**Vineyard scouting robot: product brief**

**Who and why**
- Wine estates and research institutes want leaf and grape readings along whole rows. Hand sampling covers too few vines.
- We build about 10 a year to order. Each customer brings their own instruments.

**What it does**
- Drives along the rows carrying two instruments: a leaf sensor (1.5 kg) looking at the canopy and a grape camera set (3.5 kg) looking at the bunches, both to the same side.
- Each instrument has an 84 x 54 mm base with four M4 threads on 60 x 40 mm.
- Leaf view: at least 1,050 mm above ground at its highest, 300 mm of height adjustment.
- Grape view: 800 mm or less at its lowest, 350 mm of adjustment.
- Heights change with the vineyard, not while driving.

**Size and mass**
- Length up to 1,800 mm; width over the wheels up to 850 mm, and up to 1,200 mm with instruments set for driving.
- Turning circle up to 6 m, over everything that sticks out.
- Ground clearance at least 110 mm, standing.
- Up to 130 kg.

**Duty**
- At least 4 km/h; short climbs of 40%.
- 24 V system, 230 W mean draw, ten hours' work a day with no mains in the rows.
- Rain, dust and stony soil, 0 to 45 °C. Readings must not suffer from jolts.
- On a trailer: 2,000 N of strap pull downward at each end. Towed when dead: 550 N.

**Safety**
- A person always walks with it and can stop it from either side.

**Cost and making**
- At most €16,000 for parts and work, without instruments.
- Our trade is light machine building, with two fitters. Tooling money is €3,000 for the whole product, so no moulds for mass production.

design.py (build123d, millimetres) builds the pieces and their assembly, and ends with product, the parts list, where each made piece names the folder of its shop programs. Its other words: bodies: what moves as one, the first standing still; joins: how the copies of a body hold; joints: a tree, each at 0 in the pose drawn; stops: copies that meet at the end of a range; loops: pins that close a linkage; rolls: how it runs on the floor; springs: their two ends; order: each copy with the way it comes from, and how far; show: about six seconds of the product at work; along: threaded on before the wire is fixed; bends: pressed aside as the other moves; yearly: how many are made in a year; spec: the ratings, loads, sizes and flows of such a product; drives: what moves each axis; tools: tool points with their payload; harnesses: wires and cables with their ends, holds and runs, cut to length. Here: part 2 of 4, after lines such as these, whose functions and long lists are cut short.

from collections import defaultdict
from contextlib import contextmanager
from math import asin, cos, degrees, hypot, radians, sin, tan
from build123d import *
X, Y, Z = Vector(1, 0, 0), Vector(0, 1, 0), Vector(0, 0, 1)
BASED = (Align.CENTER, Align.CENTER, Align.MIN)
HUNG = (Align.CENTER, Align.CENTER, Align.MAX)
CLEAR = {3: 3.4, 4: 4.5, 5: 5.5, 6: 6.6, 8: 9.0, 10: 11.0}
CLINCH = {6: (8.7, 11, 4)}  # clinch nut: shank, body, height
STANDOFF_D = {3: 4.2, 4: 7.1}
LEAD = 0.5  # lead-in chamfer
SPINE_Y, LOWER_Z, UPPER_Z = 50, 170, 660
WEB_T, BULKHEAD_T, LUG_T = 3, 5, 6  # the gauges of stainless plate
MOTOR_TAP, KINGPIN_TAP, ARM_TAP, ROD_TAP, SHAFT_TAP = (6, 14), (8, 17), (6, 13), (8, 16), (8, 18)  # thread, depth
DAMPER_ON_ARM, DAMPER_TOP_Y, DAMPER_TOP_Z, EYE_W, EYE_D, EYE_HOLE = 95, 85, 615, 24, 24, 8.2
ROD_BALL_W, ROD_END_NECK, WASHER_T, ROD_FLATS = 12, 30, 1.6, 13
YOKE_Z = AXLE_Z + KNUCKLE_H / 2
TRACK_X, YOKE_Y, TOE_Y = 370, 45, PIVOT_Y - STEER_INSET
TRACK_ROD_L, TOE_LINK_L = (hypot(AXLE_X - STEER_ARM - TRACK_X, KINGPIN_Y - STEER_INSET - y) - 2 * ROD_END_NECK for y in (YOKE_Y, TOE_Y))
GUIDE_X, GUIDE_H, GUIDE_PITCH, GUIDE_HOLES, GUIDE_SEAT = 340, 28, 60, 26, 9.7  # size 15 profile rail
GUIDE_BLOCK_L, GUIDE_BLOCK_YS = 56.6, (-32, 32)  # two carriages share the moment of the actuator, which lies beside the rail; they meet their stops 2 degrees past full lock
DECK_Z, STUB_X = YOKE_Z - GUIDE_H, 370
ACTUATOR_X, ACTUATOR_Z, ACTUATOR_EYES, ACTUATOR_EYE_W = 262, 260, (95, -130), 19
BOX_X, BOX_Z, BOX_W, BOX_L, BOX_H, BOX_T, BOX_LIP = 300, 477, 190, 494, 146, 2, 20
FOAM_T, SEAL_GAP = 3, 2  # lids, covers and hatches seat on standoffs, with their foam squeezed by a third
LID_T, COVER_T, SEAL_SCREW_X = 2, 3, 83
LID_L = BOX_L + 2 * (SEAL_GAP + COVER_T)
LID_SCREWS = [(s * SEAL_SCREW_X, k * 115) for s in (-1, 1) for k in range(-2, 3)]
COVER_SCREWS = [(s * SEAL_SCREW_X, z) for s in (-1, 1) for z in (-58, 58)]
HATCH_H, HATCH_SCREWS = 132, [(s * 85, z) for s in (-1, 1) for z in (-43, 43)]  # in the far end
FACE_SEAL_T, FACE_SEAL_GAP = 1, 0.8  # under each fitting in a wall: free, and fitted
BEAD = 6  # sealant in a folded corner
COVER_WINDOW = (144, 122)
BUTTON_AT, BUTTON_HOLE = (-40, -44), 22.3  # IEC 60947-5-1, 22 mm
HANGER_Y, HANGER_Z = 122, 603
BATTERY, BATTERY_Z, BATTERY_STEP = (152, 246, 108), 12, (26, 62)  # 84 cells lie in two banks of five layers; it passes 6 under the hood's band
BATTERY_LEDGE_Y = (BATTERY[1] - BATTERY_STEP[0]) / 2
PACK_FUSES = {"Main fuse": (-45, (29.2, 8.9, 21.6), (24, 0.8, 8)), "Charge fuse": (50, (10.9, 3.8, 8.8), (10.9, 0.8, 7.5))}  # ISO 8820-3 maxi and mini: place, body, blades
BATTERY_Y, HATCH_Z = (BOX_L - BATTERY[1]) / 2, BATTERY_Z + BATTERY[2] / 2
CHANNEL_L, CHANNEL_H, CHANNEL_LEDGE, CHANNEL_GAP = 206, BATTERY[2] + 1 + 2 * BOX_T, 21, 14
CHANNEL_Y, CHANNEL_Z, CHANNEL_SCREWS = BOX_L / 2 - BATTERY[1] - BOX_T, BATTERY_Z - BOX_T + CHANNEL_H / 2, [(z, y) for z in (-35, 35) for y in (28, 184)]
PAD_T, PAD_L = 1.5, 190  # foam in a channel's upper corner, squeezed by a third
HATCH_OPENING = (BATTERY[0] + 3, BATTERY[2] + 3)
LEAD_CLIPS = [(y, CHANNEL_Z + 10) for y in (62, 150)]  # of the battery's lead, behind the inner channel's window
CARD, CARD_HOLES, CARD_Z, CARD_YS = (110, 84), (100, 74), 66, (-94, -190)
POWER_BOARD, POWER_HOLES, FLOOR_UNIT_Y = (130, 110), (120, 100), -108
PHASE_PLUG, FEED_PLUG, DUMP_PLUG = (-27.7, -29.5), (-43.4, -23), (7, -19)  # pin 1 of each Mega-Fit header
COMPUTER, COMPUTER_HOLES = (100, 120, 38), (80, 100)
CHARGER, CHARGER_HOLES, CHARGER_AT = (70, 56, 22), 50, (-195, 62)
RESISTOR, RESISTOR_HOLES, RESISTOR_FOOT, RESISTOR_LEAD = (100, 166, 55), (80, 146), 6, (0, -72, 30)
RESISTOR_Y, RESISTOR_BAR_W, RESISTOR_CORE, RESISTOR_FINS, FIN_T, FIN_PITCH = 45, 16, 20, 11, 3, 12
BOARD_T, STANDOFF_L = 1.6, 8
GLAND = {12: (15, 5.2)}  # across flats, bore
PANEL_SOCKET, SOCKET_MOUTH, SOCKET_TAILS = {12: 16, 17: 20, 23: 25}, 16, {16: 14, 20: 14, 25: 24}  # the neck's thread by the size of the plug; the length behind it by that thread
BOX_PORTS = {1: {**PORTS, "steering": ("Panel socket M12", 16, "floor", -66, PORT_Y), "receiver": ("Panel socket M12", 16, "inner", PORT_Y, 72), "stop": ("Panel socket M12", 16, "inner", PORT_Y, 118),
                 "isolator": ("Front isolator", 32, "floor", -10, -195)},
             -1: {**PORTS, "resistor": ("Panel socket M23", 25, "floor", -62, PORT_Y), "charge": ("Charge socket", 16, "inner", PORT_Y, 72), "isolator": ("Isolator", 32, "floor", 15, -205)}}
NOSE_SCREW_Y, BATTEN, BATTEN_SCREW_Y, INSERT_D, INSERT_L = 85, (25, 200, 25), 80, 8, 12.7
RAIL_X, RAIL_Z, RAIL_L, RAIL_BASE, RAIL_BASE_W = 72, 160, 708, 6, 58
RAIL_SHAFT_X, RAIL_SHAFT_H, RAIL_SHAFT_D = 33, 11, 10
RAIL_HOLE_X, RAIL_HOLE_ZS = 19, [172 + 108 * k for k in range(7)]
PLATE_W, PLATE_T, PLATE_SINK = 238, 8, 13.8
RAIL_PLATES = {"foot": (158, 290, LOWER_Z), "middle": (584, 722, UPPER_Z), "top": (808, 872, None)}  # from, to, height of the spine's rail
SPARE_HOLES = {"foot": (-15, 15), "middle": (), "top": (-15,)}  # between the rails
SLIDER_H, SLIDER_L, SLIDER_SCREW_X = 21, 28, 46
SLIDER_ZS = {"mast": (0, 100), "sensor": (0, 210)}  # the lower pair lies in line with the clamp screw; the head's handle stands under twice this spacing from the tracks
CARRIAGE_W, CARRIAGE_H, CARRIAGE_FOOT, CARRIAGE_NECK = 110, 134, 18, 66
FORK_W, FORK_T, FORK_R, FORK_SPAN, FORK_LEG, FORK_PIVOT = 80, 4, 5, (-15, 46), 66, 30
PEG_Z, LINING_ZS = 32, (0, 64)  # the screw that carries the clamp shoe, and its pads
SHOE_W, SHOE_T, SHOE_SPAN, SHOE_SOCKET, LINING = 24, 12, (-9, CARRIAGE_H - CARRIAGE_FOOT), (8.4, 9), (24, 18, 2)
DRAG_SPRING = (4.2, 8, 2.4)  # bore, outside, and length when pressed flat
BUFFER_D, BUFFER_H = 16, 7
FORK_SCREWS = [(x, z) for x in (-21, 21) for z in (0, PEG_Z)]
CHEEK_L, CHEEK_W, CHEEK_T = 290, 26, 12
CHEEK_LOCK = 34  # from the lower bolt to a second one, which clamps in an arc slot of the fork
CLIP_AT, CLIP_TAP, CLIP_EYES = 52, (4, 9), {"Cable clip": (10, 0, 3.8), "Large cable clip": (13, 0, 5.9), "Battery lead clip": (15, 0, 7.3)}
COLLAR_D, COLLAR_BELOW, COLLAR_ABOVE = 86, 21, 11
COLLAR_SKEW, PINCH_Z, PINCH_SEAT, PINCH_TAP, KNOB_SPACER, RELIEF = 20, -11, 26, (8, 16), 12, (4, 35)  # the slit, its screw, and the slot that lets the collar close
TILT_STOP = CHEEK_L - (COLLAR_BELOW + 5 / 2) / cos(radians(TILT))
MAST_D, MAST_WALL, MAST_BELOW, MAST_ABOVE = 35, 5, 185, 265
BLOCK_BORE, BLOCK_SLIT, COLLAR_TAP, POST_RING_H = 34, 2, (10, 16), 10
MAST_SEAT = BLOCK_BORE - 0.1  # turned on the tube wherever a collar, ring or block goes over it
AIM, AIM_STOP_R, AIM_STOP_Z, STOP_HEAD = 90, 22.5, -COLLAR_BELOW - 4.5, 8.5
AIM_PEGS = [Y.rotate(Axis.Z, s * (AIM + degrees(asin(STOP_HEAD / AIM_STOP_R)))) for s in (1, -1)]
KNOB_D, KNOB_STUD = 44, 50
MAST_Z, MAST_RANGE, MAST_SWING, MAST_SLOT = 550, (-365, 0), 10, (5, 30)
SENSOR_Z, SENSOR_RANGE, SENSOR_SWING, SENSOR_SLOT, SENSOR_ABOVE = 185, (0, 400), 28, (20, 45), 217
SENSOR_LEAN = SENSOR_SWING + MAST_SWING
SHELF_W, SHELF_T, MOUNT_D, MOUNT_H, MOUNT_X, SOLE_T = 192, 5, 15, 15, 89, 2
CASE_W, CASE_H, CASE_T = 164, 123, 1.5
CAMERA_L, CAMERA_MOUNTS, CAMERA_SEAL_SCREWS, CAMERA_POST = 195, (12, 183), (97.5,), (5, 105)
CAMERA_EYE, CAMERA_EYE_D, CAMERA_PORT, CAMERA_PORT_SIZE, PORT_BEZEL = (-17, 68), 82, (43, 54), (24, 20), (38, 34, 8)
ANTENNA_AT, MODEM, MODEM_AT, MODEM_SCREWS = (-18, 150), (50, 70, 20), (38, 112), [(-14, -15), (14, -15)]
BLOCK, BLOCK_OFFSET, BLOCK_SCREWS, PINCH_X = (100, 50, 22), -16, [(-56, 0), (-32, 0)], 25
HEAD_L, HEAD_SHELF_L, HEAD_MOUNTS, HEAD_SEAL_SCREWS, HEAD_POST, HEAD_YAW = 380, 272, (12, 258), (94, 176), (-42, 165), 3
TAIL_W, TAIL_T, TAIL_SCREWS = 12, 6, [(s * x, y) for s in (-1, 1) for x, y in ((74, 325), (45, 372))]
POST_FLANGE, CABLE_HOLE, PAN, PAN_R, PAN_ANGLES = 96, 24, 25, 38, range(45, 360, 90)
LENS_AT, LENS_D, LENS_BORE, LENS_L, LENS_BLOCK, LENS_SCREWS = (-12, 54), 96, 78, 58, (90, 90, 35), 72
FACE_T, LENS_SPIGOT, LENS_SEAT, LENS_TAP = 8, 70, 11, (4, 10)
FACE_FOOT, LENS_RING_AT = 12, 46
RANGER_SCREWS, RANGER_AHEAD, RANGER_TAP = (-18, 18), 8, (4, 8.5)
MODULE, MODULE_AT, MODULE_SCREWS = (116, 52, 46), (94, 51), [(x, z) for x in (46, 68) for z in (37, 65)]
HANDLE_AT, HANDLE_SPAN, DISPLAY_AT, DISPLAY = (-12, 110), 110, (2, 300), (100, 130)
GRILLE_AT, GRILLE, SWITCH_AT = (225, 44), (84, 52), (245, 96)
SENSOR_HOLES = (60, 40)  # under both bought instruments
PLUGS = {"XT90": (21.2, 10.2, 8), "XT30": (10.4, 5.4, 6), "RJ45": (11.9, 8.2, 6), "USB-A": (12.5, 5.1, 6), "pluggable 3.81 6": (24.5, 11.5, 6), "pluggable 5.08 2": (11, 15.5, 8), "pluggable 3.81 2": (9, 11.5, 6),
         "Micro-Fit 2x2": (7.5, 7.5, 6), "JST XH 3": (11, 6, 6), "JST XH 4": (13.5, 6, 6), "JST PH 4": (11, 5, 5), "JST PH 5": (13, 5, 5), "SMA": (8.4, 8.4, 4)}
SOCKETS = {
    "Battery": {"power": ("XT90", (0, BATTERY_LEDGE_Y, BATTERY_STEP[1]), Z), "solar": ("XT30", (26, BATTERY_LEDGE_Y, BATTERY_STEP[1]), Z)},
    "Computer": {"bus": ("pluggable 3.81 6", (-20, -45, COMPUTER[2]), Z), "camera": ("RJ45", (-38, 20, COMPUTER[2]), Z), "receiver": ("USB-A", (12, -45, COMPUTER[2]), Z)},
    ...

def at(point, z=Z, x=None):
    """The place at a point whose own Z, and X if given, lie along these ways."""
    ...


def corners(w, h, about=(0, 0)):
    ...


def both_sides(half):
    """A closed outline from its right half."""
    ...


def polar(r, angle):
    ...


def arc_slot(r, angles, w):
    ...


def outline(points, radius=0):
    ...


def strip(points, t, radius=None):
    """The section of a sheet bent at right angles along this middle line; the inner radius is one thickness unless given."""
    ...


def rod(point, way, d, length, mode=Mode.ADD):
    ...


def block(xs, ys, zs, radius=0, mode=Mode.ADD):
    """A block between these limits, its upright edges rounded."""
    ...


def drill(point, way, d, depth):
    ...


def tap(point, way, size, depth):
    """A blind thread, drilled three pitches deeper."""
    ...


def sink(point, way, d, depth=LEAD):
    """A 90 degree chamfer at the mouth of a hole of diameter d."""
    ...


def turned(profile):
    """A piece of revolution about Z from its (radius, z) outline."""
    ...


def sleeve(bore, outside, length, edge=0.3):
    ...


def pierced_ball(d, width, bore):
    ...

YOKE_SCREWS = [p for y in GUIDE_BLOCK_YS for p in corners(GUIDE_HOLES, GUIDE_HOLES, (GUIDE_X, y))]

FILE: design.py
def make_steering_yoke():
    eye = ACTUATOR_EYES[1]
    with BuildPart() as part:
        with BuildSketch():
            add(outline([(TRACK_X + 12, -YOKE_Y - 12), (TRACK_X + 12, YOKE_Y + 12), (GUIDE_X - 20, YOKE_Y + 12), (GUIDE_X - 20, -42), (ACTUATOR_X - 17, eye + 15), (ACTUATOR_X - 17, eye - 13), (ACTUATOR_X + 13, eye - 13), (TRACK_X - 9, -YOKE_Y - 12)], 6))
            with Locations(YOKE_SCREWS):
                Circle(CLEAR[4] / 2, mode=Mode.SUBTRACT)
            with Locations((TRACK_X, YOKE_Y), (TRACK_X, -YOKE_Y), (ACTUATOR_X, eye)):
                Circle(8.4 / 2, mode=Mode.SUBTRACT)
        extrude(amount=LUG_T)
    return part.part


def link_profile(length):
    flat, corner = ROD_FLATS / 2 - LEAD, ROD_FLATS / 2 + 1.1
    return [(0, 0), (flat, 0), (corner, 1), (corner, length - 1), (flat, length), (0, length)]


def link_rod(length):
    """A turnbuckle of hexagon bar: the far end's thread is left-handed, so that the toe is set in place."""
    with BuildPart() as part:
        extrude(hexagon(ROD_FLATS), length)
        revolve(Plane.XZ * outline(link_profile(length)), Axis.Z, mode=Mode.INTERSECT)
        tap((0, 0, 0), Z, *ROD_TAP)
        tap((0, 0, length), -Z, *ROD_TAP)
    return part.part


def make_track_rod():
    return link_rod(TRACK_ROD_L)


def make_toe_link():
    return link_rod(TOE_LINK_L)


def make_rod_end():
    """The shank runs along X."""
    with BuildPart() as part:
        Cylinder(12, 9)
        rod((0, 0, 0), X, 8, ROD_END_NECK + 12)
        Sphere(8.04, mode=Mode.SUBTRACT)
    return part.part


def make_left_hand_rod_end():
    return make_rod_end()


def make_left_hand_thin_nut():
    return make_thin_nut(8)


def make_rod_end_ball():
    return pierced_ball(16, ROD_BALL_W, 8.05)


def make_left_hand_rod_end_ball():
    return make_rod_end_ball()


def make_steering_rail():
    with BuildPart() as part:
        extrude(Plane.XZ * outline(both_sides([(7.5, 0), (7.5, 5), (5.5, 7), (5.5, 9), (7.5, 11), (7.5, 15)])), 1.5 * GUIDE_PITCH + 10, both=True)
        with Locations((0, 0, 15)):
            with GridLocations(0, GUIDE_PITCH, 1, 4):
                CounterBoreHole(CLEAR[4] / 2, 7.5 / 2, 15 - GUIDE_SEAT)
    return part.part


def make_stop_sleeve():
    return turned(sleeve(4.3, 7, 5))


def make_steering_carriage():
    with BuildPart() as part:
        extrude(Plane.XZ * outline(both_sides([(7.55, 15.3), (7.55, 10.98), (5.55, 8.98), (5.55, 7.02), (7.55, 5.02), (7.55, 4.3), (17, 4.3), (17, GUIDE_H)])), GUIDE_BLOCK_L / 2, both=True)
        for x, y in corners(GUIDE_HOLES, GUIDE_HOLES):
            drill((x, y, GUIDE_H), -Z, 4, 5)
    return part.part


ACTUATOR_LEAD, ACTUATOR_LEAD_WAY = Vector(0, 68, 28), Vector(0, -0.6, 0.8)


def make_steering_actuator():
    """About its screw's axis, which runs along Y: guide tube, gear case, motor and rear eye."""
    eye, foot = ACTUATOR_EYES[0], DECK_Z - ACTUATOR_Z
    with BuildPart() as part:
        extrude(Plane.XZ.offset(-55) * outline(both_sides([(14, -13), (14, 13)]), 7), 145)
        extrude(Plane.XZ.offset(-80) * outline([(-17, -18), (56, -18), (56, 18), (-17, 18)], 12), 25)
        rod((37, 55, 0), -Y, 34, 70)
        rod(ACTUATOR_LEAD, -ACTUATOR_LEAD_WAY, 12, 16)  # M12 socket
        block((-10, 10), (eye - 18, eye + 10), (foot, foot + ACTUATOR_EYE_W), 3)
        drill((0, eye, foot), Z, EYE_HOLE, ACTUATOR_EYE_W)
        drill((0, -90, 0), Y, 18.1, 125)
    return part.part


def make_actuator_rod():
    eye, top = ACTUATOR_EYES[1], YOKE_Z - ACTUATOR_Z
    with BuildPart() as part:
        rod((0, eye + 9, 0), Y, 18, 120)
        block((-10, 10), (eye - 10, eye + 10), (top - ACTUATOR_EYE_W, top), 3)
        drill((0, eye, top), -Z, EYE_HOLE, ACTUATOR_EYE_W)
    return part.part


# ---------------------------------------------------------------- boxes


def folded_box(w, length, h, t, side_lip):
    """A floor with four walls folded up and corners butted. The side walls' lips turn inward, or outward if negative."""
    with BuildPart() as part:
        for plane, span, run, lip, reach in ((Plane.XZ, w, length, side_lip, length / 2 - t - 0.2), (Plane.YZ, length, w, 0, w / 2)):
            wall = (span - t) / 2
            extrude(plane * strip(both_sides([(wall, t / 2), (wall, h - 2 * t - 1 if lip else h)])[2:] + [(wall, t / 2), (wall, h - 2 * t - 1 if lip else h)], t), run / 2 - 2 * t, both=True)
            for s in (-1, 1):
                top = h - 2 * t - 1 if lip > 0 else h - 2 * t if lip else h
                extrude(plane * outline([(s * (wall - t / 2), 2 * t + 1), (s * span / 2, 2 * t + 1), (s * span / 2, top), (s * (wall - t / 2), top)]), reach, both=True)
                if lip:
                    extrude(plane * strip([(s * wall, h - 4 * t), (s * wall, h - t / 2), (s * (span / 2 - lip), h - t / 2)], t), reach, both=True)
    return part.part


def card_places(end):
    """In a box's own frame: both wheel cards on the inner wall, the steering card on the front box's outer wall."""
    wall = BOX_W / 2 - STANDOFF_L
    return [at((s * end * wall, y, CARD_Z), -X * s * end, -Z) for s, y in ((-1, CARD_YS[0]), (-1, CARD_YS[1]), (1, CARD_YS[0]))[: 3 if end > 0 else 2]]


def port(end, wall, a, b):
    """In a box's own frame: where a fitting meets the outside, and the way out."""
    if wall == "floor":
        return Vector(end * a, b, 0), -Z
    way = X * end * (1 if wall == "outer" else -1)
    return way * BOX_W / 2 + Vector(0, a, b), way


COMPUTER_SCREWS = corners(*COMPUTER_HOLES, (0, FLOOR_UNIT_Y))


def box_tray(end):
    with BuildPart() as part:
        add(folded_box(BOX_W, BOX_L, BOX_H, BOX_T, BOX_LIP))
        with BuildSketch(Plane.XZ.offset(BOX_L / 2).shift_origin((0, -BOX_L / 2, BOX_H / 2))):
            RectangleRounded(*COVER_WINDOW, 8)
            with Locations(COVER_SCREWS):
                Circle(STANDOFF_D[4] / 2)
        extrude(amount=-BOX_T, mode=Mode.SUBTRACT)
        with BuildSketch(Plane((0, BOX_L / 2, HATCH_Z), X, -Y)):  # the battery slides out through the far end
            RectangleRounded(*HATCH_OPENING, 8)
            with Locations(HATCH_SCREWS):
                Circle(STANDOFF_D[4] / 2)
        extrude(amount=BOX_T, mode=Mode.SUBTRACT)
        for z, y in CHANNEL_SCREWS:
            drill((-BOX_W / 2, CHANNEL_Y + y, CHANNEL_Z + z), X, CLEAR[4], BOX_W)
        for y, z in LEAD_CLIPS:
            drill((-end * BOX_W / 2, y, z), X * end, CLEAR[4], BOX_T)
        for x, y in LID_SCREWS:
            drill((x, y, BOX_H), -Z, STANDOFF_D[4], BOX_T)
        for y in (-HANGER_Y, HANGER_Y):
            drill((-BOX_W / 2, y, HANGER_Z - BOX_Z), X, CLINCH[6][0], BOX_W)
        for place in card_places(end):
            for x, y in corners(*CARD_HOLES):
                drill((place * Pos(x, y, -STANDOFF_L)).position, Plane(place).z_dir, STANDOFF_D[3], BOX_T)
        for y, _ in CHARGER_SCREWS:
            drill((end * BOX_W / 2, CHARGER_AT[0] + y, CHARGER_AT[1]), -X * end, CLEAR[4], BOX_T)
        for _, thread, *where in BOX_PORTS[end].values():
            point, way = port(end, *where)
            drill(point, -way, thread + 0.3, BOX_T)
        for x, y in COMPUTER_SCREWS if end > 0 else corners(*POWER_HOLES, (0, FLOOR_UNIT_Y)):
            drill((x, y, 0), Z, CLEAR[4] if end > 0 else STANDOFF_D[3], BOX_T)
    return part.part


def make_front_box():
    return box_tray(1)


def make_rear_box():
    return box_tray(-1)


def flat_panel(w, h, t, holes, window=None, radius=4):
    """A rectangle of sheet with round holes (x, y, diameter) and perhaps a window in the middle."""
    with BuildPart() as part:
        with BuildSketch():
            RectangleRounded(w, h, radius)
            for x, y, d in holes:
                with Locations((x, y)):
                    Circle(d / 2, mode=Mode.SUBTRACT)
            if window:
                RectangleRounded(*window, 8, mode=Mode.SUBTRACT)
        extrude(amount=t)
    return part.part


def make_box_lid():
    return flat_panel(BOX_W, LID_L, LID_T, [(*p, CLEAR[4] + 0.3) for p in LID_SCREWS])


def gasket(length, screws, window):
    """Closed-cell foam, drawn at its free thickness."""
    return flat_panel(BOX_W - 4, length, FOAM_T, [(*p, STANDOFF_D[4] + 0.4) for p in screws], window)


def make_lid_gasket():
    return gasket(LID_L - 2, LID_SCREWS, (BOX_W - 2 * BOX_LIP, BOX_L - BOX_LIP))


def make_battery_hatch():
    return flat_panel(BOX_W, HATCH_H, COVER_T, [(*p, CLEAR[4]) for p in HATCH_SCREWS])


def make_hatch_gasket():
    """It laps over the battery's end, and presses it against the channels' stops."""
    return gasket(HATCH_H - 8, HATCH_SCREWS, (BATTERY[0] - 24, BATTERY[2] - 24))


def make_battery_channel():
    """A pair of these carries and guides a battery; the tab is its stop."""
    t, half = BOX_T, (CHANNEL_H - BOX_T) / 2
    with BuildPart() as part:
        extrude(Plane.XZ.offset(-CHANNEL_L) * strip([(-half, CHANNEL_LEDGE), (-half, t / 2), (half, t / 2), (half, CHANNEL_LEDGE)], t), CHANNEL_L - 5 * t)
        extrude(Plane.YZ * strip([(t / 2, CHANNEL_LEDGE), (t / 2, t / 2), (5 * t, t / 2)], t), half - 16, both=True)
        block((-36, 36), (44, CHANNEL_L - 38), (0, t), 10, Mode.SUBTRACT)
        for x, y in CHANNEL_SCREWS:
            drill((x, y, 0), Z, STANDOFF_D[4], t)
    return part.part


def make_battery_pad():
    leg = CHANNEL_LEDGE - BOX_T
    with BuildPart() as part:
        extrude(strip([(leg, PAD_T / 2), (PAD_T / 2, PAD_T / 2), (PAD_T / 2, leg)], PAD_T, BOX_T - PAD_T), PAD_L / 2, both=True)
    return part.part


STATION, STATION_Z, STATION_HOLES = (64, 64, 50), 612, (44, 44)  # the far side's stop button
RECEIVER_D, RECEIVER_H, RECEIVER_SEAT, RECEIVER_AT = 66, 22, 60, (-100, 100, 42)  # along the stop plate, up and out
RECEIVER_SCREWS = [(-20, -12), (20, -12), (0, 20)]  # they fit one way only, which sets the inertial axes
RECEIVER_PLACE, RECEIVER_CLIP = at(RECEIVER_AT, Y, -X), (RECEIVER_AT[0] - CLIP_EYES["Cable clip"][0], 24)


def make_stop_plate():
    """About the upper rail's height. Its shelf carries the receiver, above the hoods and fixed to the spine."""
    w, low, t = STATION[0] / 2, STATION_Z - UPPER_Z, COVER_T
    (x, top, out), half = RECEIVER_AT, RECEIVER_SEAT / 2
    neck = top - 5 * t
    with BuildPart() as part:
        with BuildSketch() as web:
            add(outline([(-w, low - w), (w, low - w), (RAIL_X + 10, -10), (RAIL_X + 10, 10), (0, 10), (x + half, neck), (x - half, neck), (x - half, 10)]))
            fillet(web.vertices().filter_by_position(Axis.Y, low - w, neck - 1), 4)
        extrude(amount=t)
        extrude(Plane.YZ.offset(x) * strip([(neck, t / 2), (top - t / 2, t / 2), (top - t / 2, out + half)], t, 4), half, both=True)
        for u, v, d in [(-RAIL_X, 0, CLEAR[6]), (RAIL_X, 0, CLEAR[6]), *((*p, CLEAR[4]) for p in [RECEIVER_CLIP, *corners(*STATION_HOLES, (0, low))])]:
            drill((u, v, 0), Z, d, t)
        for u, v, d in [(0, 0, 18), *((*p, CLEAR[4]) for p in RECEIVER_SCREWS)]:
            drill((RECEIVER_PLACE * Pos(u, v)).position, -Y, d, t)
    return part.part


def make_stop_station():
    return cased_unit(STATION, corners(*STATION_HOLES), 4, 8)


def make_stop_station_button():
    return turned([(0, 0), *MUSHROOM])


def make_service_cover():
    return flat_panel(BOX_W, BOX_H, COVER_T, [*((*p, CLEAR[4]) for p in COVER_SCREWS), (*BUTTON_AT, BUTTON_HOLE)])


def make_cover_gasket():
    return gasket(BOX_H - 8, COVER_SCREWS, COVER_WINDOW)


def corner_bead(t, height):
    """Sealant that shuts the slit and the bend reliefs of a folded corner, from inside."""
    with BuildPart() as part:
        extrude(outline([(0, 0), (BEAD, 0), (0, BEAD)]), height)
        for plane in (Plane.XZ, Plane.YZ):
            extrude(plane * outline([(0, 0), (2 * BEAD, 0), (2 * BEAD, height), (0, height)], t), BEAD, both=True, mode=Mode.INTERSECT)
    return part.part


def make_box_bead():
    return corner_bead(BOX_T, BOX_H - 2 * BOX_T)


def make_housing_bead():
    return corner_bead(CASE_T, CASE_H - CASE_T)


def plug_pegs(pin, pins):
    """The holes for a Mega-Fit header's two pegs."""
    return [(pin[0] + x, pin[1] - 6.03, 3) for x in (-5.17, 5.7 * (pins / 2 - 1) + 5.17)]


def make_drive_card():
    return flat_panel(*CARD, BOARD_T, [(*p, 3.2) for p in corners(*CARD_HOLES)] + plug_pegs(PHASE_PLUG, 4), radius=2)


def make_power_board():
    return flat_panel(*POWER_BOARD, BOARD_T, [(*p, 3.2) for p in corners(*POWER_HOLES)] + plug_pegs(FEED_PLUG, 10) + plug_pegs(DUMP_PLUG, 4), radius=2)


def unit_sockets(unit):
    for plug, mouth, out in SOCKETS.get(unit, {}).values():
        with Locations(at(mouth, out)):
            Box(*PLUGS[plug], align=HUNG, mode=Mode.SUBTRACT)
            Box(PLUGS[plug][0] - 4, 1.5, PLUGS[plug][2], align=HUNG)  # its row of contacts


def cased_unit(size, holes, thread, depth, radius=5, unit=None):
    """A bought unit in a plain case, with its sockets, and tapped holes in its underside."""
    with BuildPart() as part:
        block((-size[0] / 2, size[0] / 2), (-size[1] / 2, size[1] / 2), (0, size[2]), radius)
        chamfer(part.edges().group_by(Axis.Z)[-1], 1)
        for x, y in holes:
            drill((x, y, 0), Z, thread, depth)
        unit_sockets(unit)
    return part.part


def make_battery():
    """Its sockets, their fuses and its grip lie at the hatch's end: it is unplugged where it stands, and then drawn out."""
    w, length, h = BATTERY
    with BuildPart() as part:
        extrude(Plane.XZ * outline(both_sides([(w / 2, 0), (w / 2, h)]), 7), length / 2, both=True)
        chamfer(part.edges().group_by(Axis.Y)[0], 3)
        block((-w, w), (length / 2 - BATTERY_STEP[0], length), (BATTERY_STEP[1], h), mode=Mode.SUBTRACT)
        block((-45, 45), (length / 2 - 20, length), (12, 34), mode=Mode.SUBTRACT)
        block((-45, 45), (length / 2 - 20, length / 2 - 4), (12, 48), mode=Mode.SUBTRACT)
        for x, _, blades in PACK_FUSES.values():
            with Locations((x, BATTERY_LEDGE_Y, BATTERY_STEP[1])):
                Box(blades[0], blades[1] - 0.1, blades[2], align=HUNG, mode=Mode.SUBTRACT)  # the spring contacts, as they stand when empty
        unit_sockets("Battery")
    return part.part


def blade_fuse(piece):
    _, body, blades = PACK_FUSES[piece]
    with BuildPart() as part:
        Box(*body, align=BASED)
        Box(*blades, align=HUNG)
        Box(blades[0] / 3, *blades[1:], align=HUNG, mode=Mode.SUBTRACT)
    return part.part


def make_main_fuse():
    return blade_fuse("Main fuse")


def make_charge_fuse():
    return blade_fuse("Charge fuse")


def make_brake_resistor():
    """Potted in a finned profile, with its thermal switch; the fins lie along the way of travel."""
    (w, length, h), half = RESISTOR, ((RESISTOR_FINS - 1) * FIN_PITCH + FIN_T) / 2
    with BuildPart() as part:
        add(flat_panel(w, length, RESISTOR_FOOT, [(*p, 7) for p in corners(*RESISTOR_HOLES)]))
        Box(w, 2 * half, RESISTOR_CORE, align=BASED)
        with GridLocations(0, FIN_PITCH, 1, RESISTOR_FINS):
            Box(w, FIN_T, h, align=BASED)
        block((-14, 14), (-length / 2, 1 - half), (0, RESISTOR_LEAD[2]))
    return part.part


def make_panel_socket(size):
    r, tail = PANEL_SOCKET[size] / 2, SOCKET_TAILS[PANEL_SOCKET[size]]
    with BuildPart() as part:
        revolve(Plane.XZ * outline([(0, -tail), (r - 1.5, -tail), (r - 1.5, -9), (r, -9), (r, 0), (size / 2, 1), (size / 2, SOCKET_MOUTH), (0, SOCKET_MOUTH)]), Axis.Z)
        extrude(hexagon(2 * r + 4), 3)
    return part.part


def make_computer():
    return cased_unit(COMPUTER, corners(*COMPUTER_HOLES), 4, 8, unit="Computer")


CHARGER_SCREWS = [(-CHARGER_HOLES / 2, 0), (CHARGER_HOLES / 2, 0)]


def make_solar_charger():
    return cased_unit(CHARGER, CHARGER_SCREWS, 4, 8, unit="Solar charger")


def hexagon(flats):
    with BuildSketch() as sketch:
        RegularPolygon(flats / 2, 6, major_radius=False)
    return sketch.sketch


def make_gland(thread):
    flats, bore = GLAND[thread]
    with BuildPart() as part:
        revolve(Plane.XZ * outline([(0, -8), (thread / 2, -8), (thread / 2, 0), (flats / 2 - 0.5, 0), (flats / 2 - 0.5, 17), (bore / 2 + 2, 20), (0, 20)]), Axis.Z)
        extrude(hexagon(flats), 3.5)
        extrude(Plane.XY.offset(6) * hexagon(flats), 9)
        drill((0, 0, -8), Z, bore, 28)
    return part.part


def make_face_seal(thread):
    r = thread / 2
    return turned([(r, 0), (r + 2, 0), (r + 2, FACE_SEAL_T), (r, FACE_SEAL_T)])


def make_panel_nut(thread):
    with BuildPart() as part:
        extrude(hexagon(thread + 5), 4)
        Hole(thread / 2)
    return part.part


MUSHROOM = [(14.5, 0), (14.5, 6), (10, 7), (10, 13), (18, 13), (18, 20), (16, 23), (11, 25), (10, 24), (7, 24), (6, 25.5), (0, 26)]


def make_emergency_stop_button():
    return turned([(0, -36), (9.5, -36), (9.5, -14), (11, -14), (11, 0), *MUSHROOM])


def isolator(grip):
    with BuildPart() as part:
        revolve(Plane.XZ * outline([(0, -30), (15, -30), (15, -10), (16, -10), (16, 0), (24, 0), (24, 14), (10, 16), (10, 24), (0, 24)]), Axis.Z)
        block((-grip / 2, grip / 2), (-8, 8), (22, 36), 6)
    return part.part


def make_isolator():
    return isolator(124)


def make_front_isolator():  # its short grip stays clear of the steered tyre
    return isolator(56)


def make_charge_socket():
    return turned([(0, -14), (7, -14), (7, -9), (8, -9), (8, 0), (11, 0), (11, 14), (9, 16), (0, 16)])


def make_service_socket():
    return turned([(0, -14), (7, -14), (7, -9), (8, -9), (8, 0), (12, 0), (12, 3), (10, 4), (0, 4)])


def make_breather():
    return turned([(0, -8), (6, -8), (6, 0), (8.5, 0), (8.5, 5), (7, 6), (0, 6)])


# ---------------------------------------------------------------- uprights


def rail_plate(which):
    """About its lower edge, Z toward the rails."""
    low, high, spine = RAIL_PLATES[which]
    with BuildPart() as part:
        block((-PLATE_W / 2, PLATE_W / 2), (0, high - low), (0, PLATE_T), 3)
        for x in (-RAIL_X, RAIL_X):
            for z in (z for z in RAIL_HOLE_ZS if low < z < high):
                for side in (-RAIL_HOLE_X, RAIL_HOLE_X):
                    drill((x + side, z - low, 0), Z, 5, PLATE_T)
            if spine:
                drill((x, spine - low, 0), Z, CLEAR[6], PLATE_T)
                sink((x, spine - low, PLATE_T), -Z, CLEAR[6], (PLATE_SINK - CLEAR[6]) / 2)
        for x in SPARE_HOLES[which]:
            drill((x, min(z for z in RAIL_HOLE_ZS if z > low) - low, 0), Z, 5, PLATE_T)
    return part.part


def make_foot_plate():
    return rail_plate("foot")


def make_middle_plate():
    return rail_plate("middle")


def make_top_plate():
    return rail_plate("top")


def rail_section():
    """A flat base with a round track along each edge; Y stands off the base."""
    with BuildSketch() as sketch:
        w = RAIL_BASE_W / 2
        add(outline(both_sides([(w, 0), (RAIL_SHAFT_X + 2, RAIL_SHAFT_H - 1), (RAIL_SHAFT_X - 2, RAIL_SHAFT_H + 1), (w - 3, RAIL_BASE)])))
        with Locations((-RAIL_SHAFT_X, RAIL_SHAFT_H), (RAIL_SHAFT_X, RAIL_SHAFT_H)):
            Circle(RAIL_SHAFT_D / 2)
    return sketch.sketch


RAIL_STOPS = {which: (z + low + SHOE_SPAN[0] - BUFFER_D / 2, z + high + SHOE_SPAN[1] + STOP_HEAD / 2) for which, z, (low, high) in (("mast", MAST_Z, MAST_RANGE), ("sensor", SENSOR_Z, SENSOR_RANGE))}


def make_guide_rail():
    with BuildPart() as part:
        extrude(rail_section(), RAIL_L)
        for z in RAIL_HOLE_ZS:
            for x in (-RAIL_HOLE_X, RAIL_HOLE_X):
                drill((x, 0, z - RAIL_Z), Y, CLEAR[5], RAIL_BASE)
        for z in {*RAIL_STOPS["mast"], *RAIL_STOPS["sensor"]}:
            drill((0, 0, z - RAIL_Z), Y, 5, RAIL_BASE)
    return part.part


def make_slider():
    """Wraps the rail's right track; about the middle of its length."""
    with BuildPart() as part:
        with BuildSketch():
            add(outline([(RAIL_SHAFT_X - 0.5, 2), (CARRIAGE_W / 2 - 1, 2), (CARRIAGE_W / 2 - 1, SLIDER_H), (RAIL_SHAFT_X - 8, SLIDER_H), (RAIL_SHAFT_X - 8, RAIL_SHAFT_H), (RAIL_SHAFT_X + 4, RAIL_SHAFT_H)]))
            with Locations((RAIL_SHAFT_X, RAIL_SHAFT_H)):
                Circle(RAIL_SHAFT_D / 2 + 0.1, mode=Mode.SUBTRACT)
        extrude(amount=SLIDER_L / 2, both=True)
        drill((SLIDER_SCREW_X, SLIDER_H, 0), -Y, 6, 12)
    return part.part


def carriage_plate(which):
    """About the clamp screw, Z away from the rail. Where the upper sliders stand far up, a neck leads to their bar."""
    w, shoulder, upper = CARRIAGE_W / 2, CARRIAGE_H - CARRIAGE_FOOT, SLIDER_ZS[which][1]
    bar = (upper - SLIDER_L / 2, upper + SLIDER_L / 2)
    neck = [(CARRIAGE_NECK / 2, shoulder), (CARRIAGE_NECK / 2, bar[0]), (w, bar[0]), (w, bar[1])] if upper > shoulder else []
    with BuildPart() as part:
        extrude(outline(both_sides([(w, -CARRIAGE_FOOT), (w, shoulder), *neck]), 3), PLATE_T)
        for y in (0, PEG_Z):
            drill((0, y, 0), Z, 8, PLATE_T)
        for x, y in FORK_SCREWS:
            drill((x, y, 0), Z, 6, PLATE_T)
        for side in (-1, 1):
            for y in SLIDER_ZS[which]:
                drill((side * SLIDER_SCREW_X, y, 0), Z, CLEAR[6], PLATE_T)
    return part.part


def make_carriage_plate():
    return carriage_plate("mast")


def make_sensor_carriage_plate():
    return carriage_plate("sensor")


def make_clamp_shoe():
    """Lies between carriage and rail; the drag spring and the clamp screw's tip stand in its socket."""
    with BuildPart() as part:
        block((-SHOE_W / 2, SHOE_W / 2), SHOE_SPAN, (0, SHOE_T))
        drill((0, 0, SHOE_T), -Z, *SHOE_SOCKET)
        drill((0, PEG_Z, 0), Z, EYE_HOLE, SHOE_T)
    return part.part


def make_shoe_lining():
    with BuildPart() as part:
        Box(*LINING, align=BASED)
    return part.part


def make_drag_spring():
    return turned(sleeve(*DRAG_SPRING, 0.1))


def make_slide_buffer():
    return turned(sleeve(5.2, BUFFER_D, BUFFER_H))

def fork(slot):
    """Each leg is a quadrant, cut back beside the knob."""
    leg, (low, high) = (FORK_W - FORK_T) / 2, FORK_SPAN
    with BuildPart() as part:
        extrude(Plane.XZ.offset(-high) * strip([(-leg, FORK_LEG), (-leg, FORK_T / 2), (leg, FORK_T / 2), (leg, FORK_LEG)], FORK_T, FORK_R), high - low)
        extrude(Plane.YZ * outline([(low, -20), (high, -20), (high, FORK_LEG), (18, FORK_LEG), (low, FORK_PIVOT + 8)], 8), FORK_W, both=True, mode=Mode.INTERSECT)
        for y in (0, PEG_Z):
            drill((0, y, 0), Z, CLEAR[8], FORK_T)
        for x, y in FORK_SCREWS:
            drill((x, y, 0), Z, CLEAR[6], FORK_T)
        drill((-FORK_W / 2, 0, FORK_PIVOT), X, 8.4, FORK_W)
        extrude(Plane.YZ * Pos(0, FORK_PIVOT) * arc_slot(CHEEK_LOCK, slot, 6.3), FORK_W, both=True, mode=Mode.SUBTRACT)
    return part.part


def make_carriage_fork():
    return fork(MAST_SLOT)


def make_sensor_fork():
    return fork(SENSOR_SLOT)


def make_cheek():
    with BuildPart() as part:
        with BuildSketch():
            SlotCenterPoint((CHEEK_L / 2, 0), (0, 0), CHEEK_W)
            for x, d in ((0, 8.4), (CHEEK_LOCK, 6.4), (TILT_STOP, 5), (CHEEK_L, 10.2)):
                with Locations((x, 0)):
                    Circle(d / 2, mode=Mode.SUBTRACT)
        extrude(amount=CHEEK_T / 2, both=True)
        tap((CLIP_AT, CHEEK_W / 2, 0), -Y, *CLIP_TAP)
    return part.part


def p_clip(eye, bore):
    with BuildPart() as part:
        block((-5, eye[0]), (-5, 5), (0, 2))
        rod(Vector(eye) - Y * 5, Y, bore + 2.4, 10)
        drill(Vector(eye) - Y * 5, Y, bore, 10)
        drill((0, 0, 0), Z, CLEAR[4], 2)
    return part.part


def make_cable_clip():
    return p_clip(CLIP_EYES["Cable clip"], 5)


def make_large_cable_clip():
    return p_clip(CLIP_EYES["Large cable clip"], 9.2)


def make_battery_lead_clip():
    return p_clip(CLIP_EYES["Battery lead clip"], 12)


COLLAR_PIVOT, COLLAR_BACK = (way.rotate(Axis.Z, COLLAR_SKEW) for way in (X, Y))


def make_post_collar():
    """A pinch clamp, slit along X; its two pivot bolts lie askew to that, so that the knob stands straight before the post."""
    height = (-COLLAR_BELOW, COLLAR_ABOVE)
    with BuildPart() as part:
        with BuildSketch(Plane.XY.offset(-COLLAR_BELOW)):
            Circle(COLLAR_D / 2)
            Rectangle(FORK_W, COLLAR_D, rotation=COLLAR_SKEW, mode=Mode.INTERSECT)
            Circle(BLOCK_BORE / 2, mode=Mode.SUBTRACT)
            with Locations((-RELIEF[1] / 2, 0)):
                SlotOverall(RELIEF[1], RELIEF[0], mode=Mode.SUBTRACT)
        extrude(amount=COLLAR_BELOW + COLLAR_ABOVE)
        sink((0, 0, COLLAR_ABOVE), -Z, BLOCK_BORE)
        block((0, COLLAR_D), (-BLOCK_SLIT / 2, BLOCK_SLIT / 2), height, mode=Mode.SUBTRACT)
        drill((PINCH_X, 0, PINCH_Z), -Y, CLEAR[8], COLLAR_D)
        drill((PINCH_X, -PINCH_SEAT, PINCH_Z), -Y, 16, COLLAR_D)
        tap((PINCH_X, 0, PINCH_Z), Y, *PINCH_TAP)
        for side in (-1, 1):
            tap(COLLAR_PIVOT * side * FORK_W / 2, -COLLAR_PIVOT * side, *COLLAR_TAP)
        tap(COLLAR_BACK * AIM_STOP_R - Z * COLLAR_BELOW, Z, 5, 8)
    return part.part


def make_knob_spacer():
    return turned(sleeve(8.4, 15, KNOB_SPACER))


def make_star_knob():
    with BuildPart() as part:
        with BuildSketch(Plane.XY.offset(12)) as star:
            Circle(KNOB_D / 2)
            with PolarLocations(KNOB_D / 2 + 5, 5):
                Circle(9, mode=Mode.SUBTRACT)
            fillet(star.vertices(), 4)
        extrude(amount=14)
        fillet(part.edges().group_by(Axis.Z)[-1], 3)
        rod((0, 0, 0), Z, 15, 12)
        rod((0, 0, 0), -Z, 8, KNOB_STUD)
    return part.part


def post_profile(top, top_seat=0):
    """A long seat for collar and ring, and perhaps a short one for a block; each ends at a shoulder."""
    r, seat, bore, shoulder = MAST_D / 2, MAST_SEAT / 2, MAST_D / 2 - MAST_WALL, COLLAR_ABOVE + POST_RING_H
    head = [(r, top - top_seat), (seat, top - top_seat), (seat, top - LEAD), (seat - LEAD, top)] if top_seat else [(r, top)]
    return [(bore, -MAST_BELOW), (seat - LEAD, -MAST_BELOW), (seat, LEAD - MAST_BELOW), (seat, shoulder), (r, shoulder), *head, (bore, top)]


MAST_PROFILE, SENSOR_POST_PROFILE = post_profile(MAST_ABOVE, BLOCK[2]), post_profile(SENSOR_ABOVE + MAST_D)


def round_post(profile):
    """About the collar's bolts."""
    with BuildPart() as part:
        revolve(Plane.XZ * outline(profile), Axis.Z)
        for way in AIM_PEGS:
            drill((0, 0, AIM_STOP_Z), way, 5, MAST_D)
    return part.part


def make_mast():
    return round_post(MAST_PROFILE)


def make_sensor_post():
    """Its top is cut level with the shelf."""
    with BuildPart() as part:
        add(round_post(SENSOR_POST_PROFILE))
        split(bisect_by=Plane((0, 0, SENSOR_ABOVE), z_dir=(0, -sin(radians(SENSOR_LEAN)), -cos(radians(SENSOR_LEAN)))))
    return part.part


POST_RING = sleeve(BLOCK_BORE, 40, POST_RING_H)


def make_post_ring():
    return turned(POST_RING)


def make_post_bush():
    r, bore = MAST_D / 2, MAST_D / 2 - MAST_WALL
    return turned([(bore, -2), (r, -2), (r, 0), (bore, 0), (bore, 9), (bore - 0.5, 10), (bore - 1.5, 10), (bore - 1.5, -0.5)])


def make_mast_block():
    """A slit clamp about the mast."""
    length, w, h = BLOCK
    with BuildPart() as part:
        block((BLOCK_OFFSET - length / 2, BLOCK_OFFSET + length / 2), (-w / 2, w / 2), (0, h), 3)
        drill((0, 0, 0), Z, BLOCK_BORE, h)
        sink((0, 0, 0), Z, BLOCK_BORE)
        block((0, length), (-BLOCK_SLIT / 2, BLOCK_SLIT / 2), (0, h), mode=Mode.SUBTRACT)
        drill((PINCH_X, 0, h / 2), -Y, CLEAR[6], w)
        drill((PINCH_X, 0, h / 2), Y, 6, w)
        for x, y in BLOCK_SCREWS:
            drill((x, y, 0), Z, 6, h)
    return part.part


def make_post_flange():
    """The head's shelf turns level on it, and is clamped through the arc slots."""
    with BuildPart() as part:
        with BuildSketch():
            Circle(POST_FLANGE / 2)
            Circle(CABLE_HOLE / 2 + 0.1, mode=Mode.SUBTRACT)
            for angle in PAN_ANGLES:
                add(arc_slot(PAN_R, (angle - PAN, angle + PAN), 5.3), mode=Mode.SUBTRACT)
        extrude(amount=SHELF_T)
    return part.part


def make_shelf_bush():
    r = (CABLE_HOLE + 0.08) / 2
    return turned([(r - 2, -9), (r - LEAD, -9), (r, LEAD - 9), (r, 0), (r + 3, 0), (r + 3, 2), (r - 1, 2), (r - 2, 1)])


# ---------------------------------------------------------------- instruments


def mount_points(ys):
    return [(x, y) for x in (-MOUNT_X, MOUNT_X) for y in ys]


def shelf(length, mounts, post, screws, hole):
    with BuildPart() as part:
        block((-SHELF_W / 2, SHELF_W / 2), (0, length), (0, SHELF_T), 4)
        for x, y, d in [(*post, CABLE_HOLE), *((*p, 4) for p in mount_points(mounts)), *((post[0] + x, post[1] + y, hole) for x, y in screws)]:
            drill((x, y, 0), Z, d, SHELF_T)
    return part.part


def make_camera_shelf():
    return shelf(CAMERA_L, CAMERA_MOUNTS, CAMERA_POST, BLOCK_SCREWS, CLEAR[6])


def make_head_shelf():
    return shelf(HEAD_SHELF_L, HEAD_MOUNTS, HEAD_POST, [polar(PAN_R, a) for a in PAN_ANGLES], 5)


CAMERA_SENSOR_AT, HEAD_SENSOR_AT = (CAMERA_EYE[0], 42), (LENS_AT[0], 62)


def sole_outline(length, wide_to):
    tail = [(CASE_W / 2, wide_to), (CASE_W / 2, length)] if wide_to < length else []
    return outline(both_sides([(SHELF_W / 2, 0), (SHELF_W / 2, wide_to), *tail]), 2)


def sole(plan, screws, standoffs, post, sensor):
    with BuildPart() as part:
        extrude(plan, SOLE_T)
        for x, y, d in [(*post, 10), *((*p, CLEAR[4]) for p in screws + corners(*SENSOR_HOLES, sensor)), *((*p, STANDOFF_D[4]) for p in mount_points(standoffs))]:
            drill((x, y, 0), Z, d, SOLE_T)
    return part.part


def sole_gasket(plan, window, screws):
    """Closed-cell foam under a housing's whole rim, drawn at its free thickness."""
    with BuildPart() as part:
        extrude(plan, FOAM_T)
        extrude(outline(both_sides(window), 4), FOAM_T, mode=Mode.SUBTRACT)
        for x, y in screws:
            drill((x, y, 0), Z, STANDOFF_D[4] + 0.4, FOAM_T)
    return part.part


def make_camera_gasket():
    w = CASE_W / 2 - 8
    return sole_gasket(sole_outline(CAMERA_L, CAMERA_L), [(w, 8), (w, CAMERA_L - 8)], mount_points(CAMERA_MOUNTS + CAMERA_SEAL_SCREWS))


def make_head_gasket():
    w, tail = CASE_W / 2 - 8, TAIL_W + 4
    window = [(w, 8), (w, HEAD_SHELF_L - 24), (CASE_W / 2 - tail, HEAD_SHELF_L - 12), (CASE_W / 2 - tail, HEAD_L - tail)]
    return sole_gasket(sole_outline(HEAD_L, HEAD_SHELF_L), window, mount_points(HEAD_MOUNTS + HEAD_SEAL_SCREWS) + TAIL_SCREWS)


def make_gasket_spacer():
    return turned(sleeve(4.3, 7, SEAL_GAP, 0.1))


def make_tail_frame():
    """Bonded into the head's housing where its foot flanges end: a land for the gasket, and threads for the sole's screws."""
    w, front, back = CASE_W / 2 - CASE_T - 0.1, HEAD_SHELF_L - 8, HEAD_L - CASE_T - 0.1
    with BuildPart() as part:
        right = [(w - TAIL_W, back - TAIL_W), (w - TAIL_W, front), (w, front), (w, back - BEAD), (w - BEAD, back)]
        extrude(outline(both_sides(right), 2), TAIL_T)
        for x, y in TAIL_SCREWS:
            drill((x, y, 0), Z, 4, TAIL_T)
    return part.part


def make_camera_sole():
    return sole(sole_outline(CAMERA_L, CAMERA_L), mount_points(CAMERA_MOUNTS), CAMERA_SEAL_SCREWS, CAMERA_POST, CAMERA_SENSOR_AT)


def make_head_sole():
    return sole(sole_outline(HEAD_L, HEAD_SHELF_L), mount_points(HEAD_MOUNTS) + TAIL_SCREWS, HEAD_SEAL_SCREWS, HEAD_POST, HEAD_SENSOR_AT)


def instrument_case(length):
    """A folded box, open side down, with a foot flange along each side; its front lies at y = 0."""
    return folded_box(CASE_W, length, CASE_H, CASE_T, (CASE_W - SHELF_W) / 2).rotate(Axis.Y, 180).translate((0, length / 2, CASE_H))


def make_camera_housing():
    with BuildPart() as part:
        add(instrument_case(CAMERA_L))
        with BuildSketch(Plane.XZ):
            with Locations(CAMERA_EYE):
                Circle(CAMERA_EYE_D / 2)
            with Locations(CAMERA_PORT):
                RectangleRounded(*CAMERA_PORT_SIZE, 3)
        extrude(amount=-CASE_T, mode=Mode.SUBTRACT)
        drill((*ANTENNA_AT, CASE_H), -Z, 12.3, CASE_T)
        for x, y in MODEM_SCREWS:
            drill((MODEM_AT[0] + x, MODEM_AT[1] + y, CASE_H), -Z, CLEAR[4], CASE_T)
        for x, y in mount_points(CAMERA_MOUNTS + CAMERA_SEAL_SCREWS):
            drill((x, y, 0), Z, 5, CASE_T)
    return part.part


FRONT_HOLES = [(*LENS_AT, 60), *((*p, CLEAR[4]) for p in corners(LENS_SCREWS, LENS_SCREWS, LENS_AT) + MODULE_SCREWS)]
MODULE_GROMMET = (60, 24)  # in the right wall: back from the front, and up
RANGER_GROMMET = (40, 130)  # in the top


def make_head_housing():
    with BuildPart() as part:
        add(instrument_case(HEAD_L))
        for side in (-1, 1):  # the foot flanges end with the shelf; past a relief slit the wall runs on down to the gasket
            block(sorted((side * (CASE_W / 2 - CASE_T - 0.1), side * SHELF_W)), (HEAD_SHELF_L, HEAD_L - CASE_T - 0.1), (0, 2 * CASE_T + 1), mode=Mode.SUBTRACT)
            block(sorted((side * (CASE_W / 2 - CASE_T), side * CASE_W / 2)), (HEAD_SHELF_L + CASE_T, HEAD_L - CASE_T - 0.2), (0, 2 * CASE_T + 1))
        for x, z, d in FRONT_HOLES:
            drill((x, 0, z), Y, d, CASE_T)
        with BuildSketch(Plane.XY.offset(CASE_H)):
            with Locations(DISPLAY_AT):
                RectangleRounded(DISPLAY[0] - 11.5, DISPLAY[1] - 11.5, 2)
            with Locations([(HANDLE_AT[0], HANDLE_AT[1] + s * HANDLE_SPAN / 2) for s in (-1, 1)]):
                Circle(CLEAR[6] / 2)
        extrude(amount=-CASE_T, mode=Mode.SUBTRACT)
        with BuildSketch(Plane.YZ.offset(-CASE_W / 2)):
            with Locations(GRILLE_AT):
                RectangleRounded(GRILLE[0] - 11.5, GRILLE[1] - 11.5, 2)
            with Locations(SWITCH_AT):
                Circle(16.3 / 2)
        extrude(amount=CASE_T, mode=Mode.SUBTRACT)
        drill((CASE_W / 2, *MODULE_GROMMET), -X, 10, CASE_T)
        drill((*RANGER_GROMMET, CASE_H), -Z, 10, CASE_T)
        for x, y in mount_points(HEAD_MOUNTS + HEAD_SEAL_SCREWS):
            drill((x, y, 0), Z, 5, CASE_T)
    return part.part


def make_head_face():
    """Its foot is a bar as wide as the shelf."""
    low = -SEAL_GAP - SOLE_T
    with BuildPart() as part:
        extrude(outline(both_sides([(SHELF_W / 2, low), (SHELF_W / 2, FACE_FOOT), (CASE_W / 2, FACE_FOOT), (CASE_W / 2, CASE_H)]), 3), FACE_T)
        for x, y, d in FRONT_HOLES:
            drill((x, y, 0), Z, d, FACE_T)
    return part.part


def make_port_bezel():
    with BuildPart() as part:
        with BuildSketch():
            RectangleRounded(*PORT_BEZEL[:2], 3)
            RectangleRounded(*CAMERA_PORT_SIZE, 3, mode=Mode.SUBTRACT)
        extrude(amount=PORT_BEZEL[2])
    return part.part


def make_lens_block():
    """Z looks forward from the head's face, Y is up."""
    w, h, length = LENS_BLOCK
    with BuildPart() as part:
        block((-w / 2, w / 2), (-h / 2, h / 2), (0, length), 10)
        drill((0, 0, 0), Z, LENS_SPIGOT - 8, length)
        drill((0, 0, length), -Z, LENS_SPIGOT, LENS_SEAT)
        sink((0, 0, length), -Z, LENS_SPIGOT)
        for x, y in corners(LENS_SCREWS, LENS_SCREWS):
            tap((x, y, 0), Z, *LENS_TAP)
        for x in RANGER_SCREWS:
            tap((x, h / 2, RANGER_AHEAD), -Y, *RANGER_TAP)
    return part.part


LENS_HOOD_PROFILE = [(31, -8), (LENS_SPIGOT / 2 - 0.55, -8), (LENS_SPIGOT / 2 - 0.05, -7.5), (LENS_SPIGOT / 2 - 0.05, 0), (LENS_D / 2 - 6, 0), (LENS_D / 2 - 6, 12), (LENS_D / 2, 18), (LENS_D / 2, LENS_L - 14), (LENS_BORE / 2 + 3, LENS_L),
                     (LENS_BORE / 2, LENS_L), (LENS_BORE / 2, 22), (31, 10)]


def make_lens_hood():
    return turned(LENS_HOOD_PROFILE)


LENS_RING = sleeve(LENS_BORE - 6, LENS_BORE - 0.1, 10)


def make_lens_ring():
    return turned(LENS_RING)


def pane(d):
    with BuildPart() as part:
        Cylinder(d / 2, 3, align=BASED)
    return part.part


def make_lens_window():
    return pane(LENS_SPIGOT - 0.4)


def make_camera_window():
    """One dark filter pane behind both openings."""
    with BuildPart() as part:
        block((CAMERA_EYE[0] - 47, CAMERA_PORT[0] + 27), (CAMERA_EYE[1] - 47, CAMERA_EYE[1] + 47), (0, 3), 6)
    return part.part


def optical_unit(unit, height, nose, d):
    """A bought instrument: its case, and a lens barrel that looks along -Y at this height."""
    with BuildPart() as part:
        add(cased_unit((84, 54, height + 40), corners(*SENSOR_HOLES), 4, 8, unit=unit))
        rod((0, -26, height), -Y, d, nose)
        drill((0, -26 - nose, height), Y, d - 8, 3)
    return part.part


def make_leaf_sensor():
    return optical_unit("Leaf sensor", CAMERA_EYE[1] + SEAL_GAP, 10, 72)


def make_berry_camera():
    return optical_unit("Berry camera", LENS_AT[1] + SEAL_GAP, 33, 54)


MODULE_TAPS = [(x - MODULE_AT[0], z - MODULE_AT[1]) for x, z in MODULE_SCREWS]


def make_flash_module():
    return cased_unit(MODULE, MODULE_TAPS, 4, 10, 2)


def make_range_finder():
    """Two ultrasonic capsules in a case on a foot; it looks along -Y."""
    with BuildPart() as part:
        block((-25, 25), (-14, 7), (0, 3), 2)
        block((-20, 20), (-14, -9), (3, 22))
        block((-27, 27), (-26, -8), (22, 48), 2)
        for x in (-13, 13):
            rod((x, -26, 35), -Y, 17, 4)
            drill((x, -30, 35), Y, 13, 4)
        for x in RANGER_SCREWS:
            drill((x, 0, 0), Z, CLEAR[4], 3)
    return part.part


def make_handle():
    with BuildPart() as part:
        with BuildLine(Plane.YZ) as path:
            FilletPolyline((-HANDLE_SPAN / 2, 0), (-HANDLE_SPAN / 2, 32), (HANDLE_SPAN / 2, 32), (HANDLE_SPAN / 2, 0), radius=16)
        with BuildSketch(Plane((0, -HANDLE_SPAN / 2, 0))):
            RectangleRounded(18, 13, 5)
        sweep(path=path.line)
        for side in (-1, 1):
            drill((0, side * HANDLE_SPAN / 2, 0), Z, 6, 13)
    return part.part


def bezel(w, h, depth):
    with BuildPart() as part:
        block((-w / 2, w / 2), (-h / 2, h / 2), (0, 2.5), 3)
        block((6 - w / 2, w / 2 - 6), (6 - h / 2, h / 2 - 6), (-depth, 0), 2)
    return part.part


def make_display():
    with BuildPart() as part:
        add(bezel(*DISPLAY, 12))
        block((14 - DISPLAY[0] / 2, DISPLAY[0] / 2 - 14), (14 - DISPLAY[1] / 2, DISPLAY[1] / 2 - 14), (1, 3), mode=Mode.SUBTRACT)
    return part.part


def make_display_glass():
    with BuildPart() as part:
        Box(DISPLAY[0] - 28, DISPLAY[1] - 28, 1, align=BASED)
    return part.part


def make_vent_grille():
    with BuildPart() as part:
        add(bezel(*GRILLE, 12))
        wall, catch = GRILLE[0] / 2 - 6, -CASE_T - 0.2
        for s in (-1, 1):  # a sprung wing at each end catches behind the sheet
            block(sorted((s * (wall - 2.5), s * wall)), (-8, 8), (-10, 0), mode=Mode.SUBTRACT)
            extrude(Plane.XZ * outline([(s * (wall - 1.2), -10), (s * wall, -10), (s * (wall + 0.9), catch), (s * (wall - 0.3), catch)]), 6, both=True)
        with Locations((0, 0, 2.5)), GridLocations(0, 5, 1, 7):
            Box(GRILLE[0] - 18, 2, 5, align=HUNG, mode=Mode.SUBTRACT)
    return part.part


def make_antenna():
    """The radio link's, upright on the robot's highest point."""
    with BuildPart() as part:
        revolve(Plane.XZ * outline([(0, -9), (6, -9), (6, 0), (12, 0), (12, 7), (16, 10), (16, 40), (0, 40)]), Axis.Z)
        fillet(part.edges().group_by(Axis.Z)[-1], 10)
    return part.part


def make_radio_modem():
    return cased_unit(MODEM, MODEM_SCREWS, 4, 8, unit="Radio modem")


def make_receiver():
    """Antenna, receiver and inertial sensor under one radome; the lead leaves through the middle of its base."""
    with BuildPart() as part:
        Cylinder(RECEIVER_D / 2, RECEIVER_H, align=BASED)
        fillet(part.edges().group_by(Axis.Z)[-1], 10)
        for x, y in RECEIVER_SCREWS:
            drill((x, y, 0), Z, 4, 9)
    return part.part


def make_grommet(wall, bore):
    return turned([(bore / 2, -1.5), (6, -1.5), (6, 0), (5, 0), (5, wall), (7, wall), (7, wall + 2), (bore / 2, wall + 2)])


def make_rubber_mount():
    with BuildPart() as part:
        rod((0, 0, 0), Z, MOUNT_D - 1, MOUNT_H)
        rod((0, 0, 0), -Z, 4, SHELF_T)
        drill((0, 0, MOUNT_H), -Z, 4, 6)
    return part.part


# ---------------------------------------------------------------- standard fasteners

CAP_HEAD = {4: (7, 3), 5: (8.5, 4), 6: (10, 5), 8: (13, 6), 10: (16, 8)}  # diameter, socket
BUTTON_HEAD = {3: (5.7, 1.65, 2), 4: (7.6, 2.2, 2.5), 5: (9.5, 2.75, 3), 6: (10.5, 3.3, 4), 8: (14, 4.4, 5)}  # diameter, height, socket
FLATS = {4: 7, 6: 10, 8: 13, 10: 16}
WASHER = {5: (5.3, 1), 6: (6.4, WASHER_T), 8: (8.4, WASHER_T), 10: (10.5, 2)}  # bore, thickness
STANDARD = {"Cap screw": "ISO4762", "Button screw": "ISO7380", "Countersunk screw": "ISO10642", "Hex bolt": "ISO4017", "Lock nut": "ISO10511", "Thin nut": "ISO4035", "Washer": "ISO7089", "Clinch nut": "CLINCH", "Standoff": "STANDOFF",
            "Sealing screw": "ISO7380"}


def make_cap_screw(d, length):
    head, socket = CAP_HEAD[d]
    with BuildPart() as part:
        revolve(Plane.XZ * outline([(0, -length), (d / 2 - 0.5, -length), (d / 2, 0.5 - length), (d / 2, 0), (head / 2, 0), (head / 2, d - 0.5), (head / 2 - 0.5, d), (0, d)]), Axis.Z)
        extrude(Plane.XY.offset(d) * hexagon(socket), -0.55 * d, mode=Mode.SUBTRACT)
    return part.part


def make_button_screw(d, length):
    head, h, socket = BUTTON_HEAD[d]
    with BuildPart() as part:
        with BuildSketch(Plane.XZ):
            with BuildLine():
                Polyline((0.62 * socket, h), (0, h), (0, -length), (d / 2 - 0.4, -length), (d / 2, 0.4 - length), (d / 2, 0), (head / 2, 0), (head / 2, 0.15 * h))
                RadiusArc((0.62 * socket, h), (head / 2, 0.15 * h), 0.7 * head)
            make_face()
        revolve(axis=Axis.Z)
        extrude(Plane.XY.offset(h) * hexagon(socket), -0.6 * h, mode=Mode.SUBTRACT)
    return part.part


def make_sealing_screw(d, length):
    return make_button_screw(d, length)  # it has an O-ring in a groove under its head


def make_heat_set_insert():
    return turned([(3, -INSERT_L), (INSERT_D / 2, -INSERT_L), (INSERT_D / 2, 0), (3, 0)])


def make_countersunk_screw(d, length):
    with BuildPart() as part:
        revolve(Plane.XZ * outline([(0, -length), (d / 2, -length), (d / 2, -0.62 * d), (1.12 * d, 0), (0, 0)]), Axis.Z)
        extrude(hexagon(4), -2.5, mode=Mode.SUBTRACT)
    return part.part


def make_hex_bolt(d, length):
    with BuildPart() as part:
        extrude(hexagon(FLATS[d]), 0.64 * d)
        rod((0, 0, 0), -Z, d, length)
    return part.part


def make_lock_nut(d):
    with BuildPart() as part:
        extrude(hexagon(FLATS[d]), 0.85 * d)
        rod((0, 0, 0), Z, 0.88 * FLATS[d], max(1.15 * d, 5))
        Hole(d / 2)
    return part.part


def make_thin_nut(d):
    with BuildPart() as part:
        extrude(hexagon(FLATS[d]), d / 2)
        Hole(d / 2)
    return part.part


def make_washer(d):
    bore, t = WASHER[d]
    return turned([(bore / 2, 0), (d, 0), (d, t), (bore / 2, t)])


def make_clinch_nut(d):
    shank, body, h = CLINCH[d]
    return turned([(d / 2, -0.9), (shank / 2, -0.9), (shank / 2, 0), (body / 2, 0), (body / 2, h), (d / 2, h)])


def make_standoff(d, length):
    r, foot = STANDOFF_D[d] / 2, [(d / 2, 2), (0, 2), (0, 0)] if length == STANDOFF_L else [(d / 2, 0)]  # those of the boards are the blind kind, to keep water out; the flush head is left off
    return turned([(r, 0), (r, length), (d / 2, length), *foot])


# ---------------------------------------------------------------- where each copy goes, in the order of assembly

places, bodies, steps = defaultdict(list), defaultdict(list, frame=[]), [[]]
joins, joints, loops, stops, bends, springs, drives, wheels = [], [], [], [], [], [], [], []
named = {}  # copies that the wiring refers to
ENDS = {"front": 1, "rear": -1}
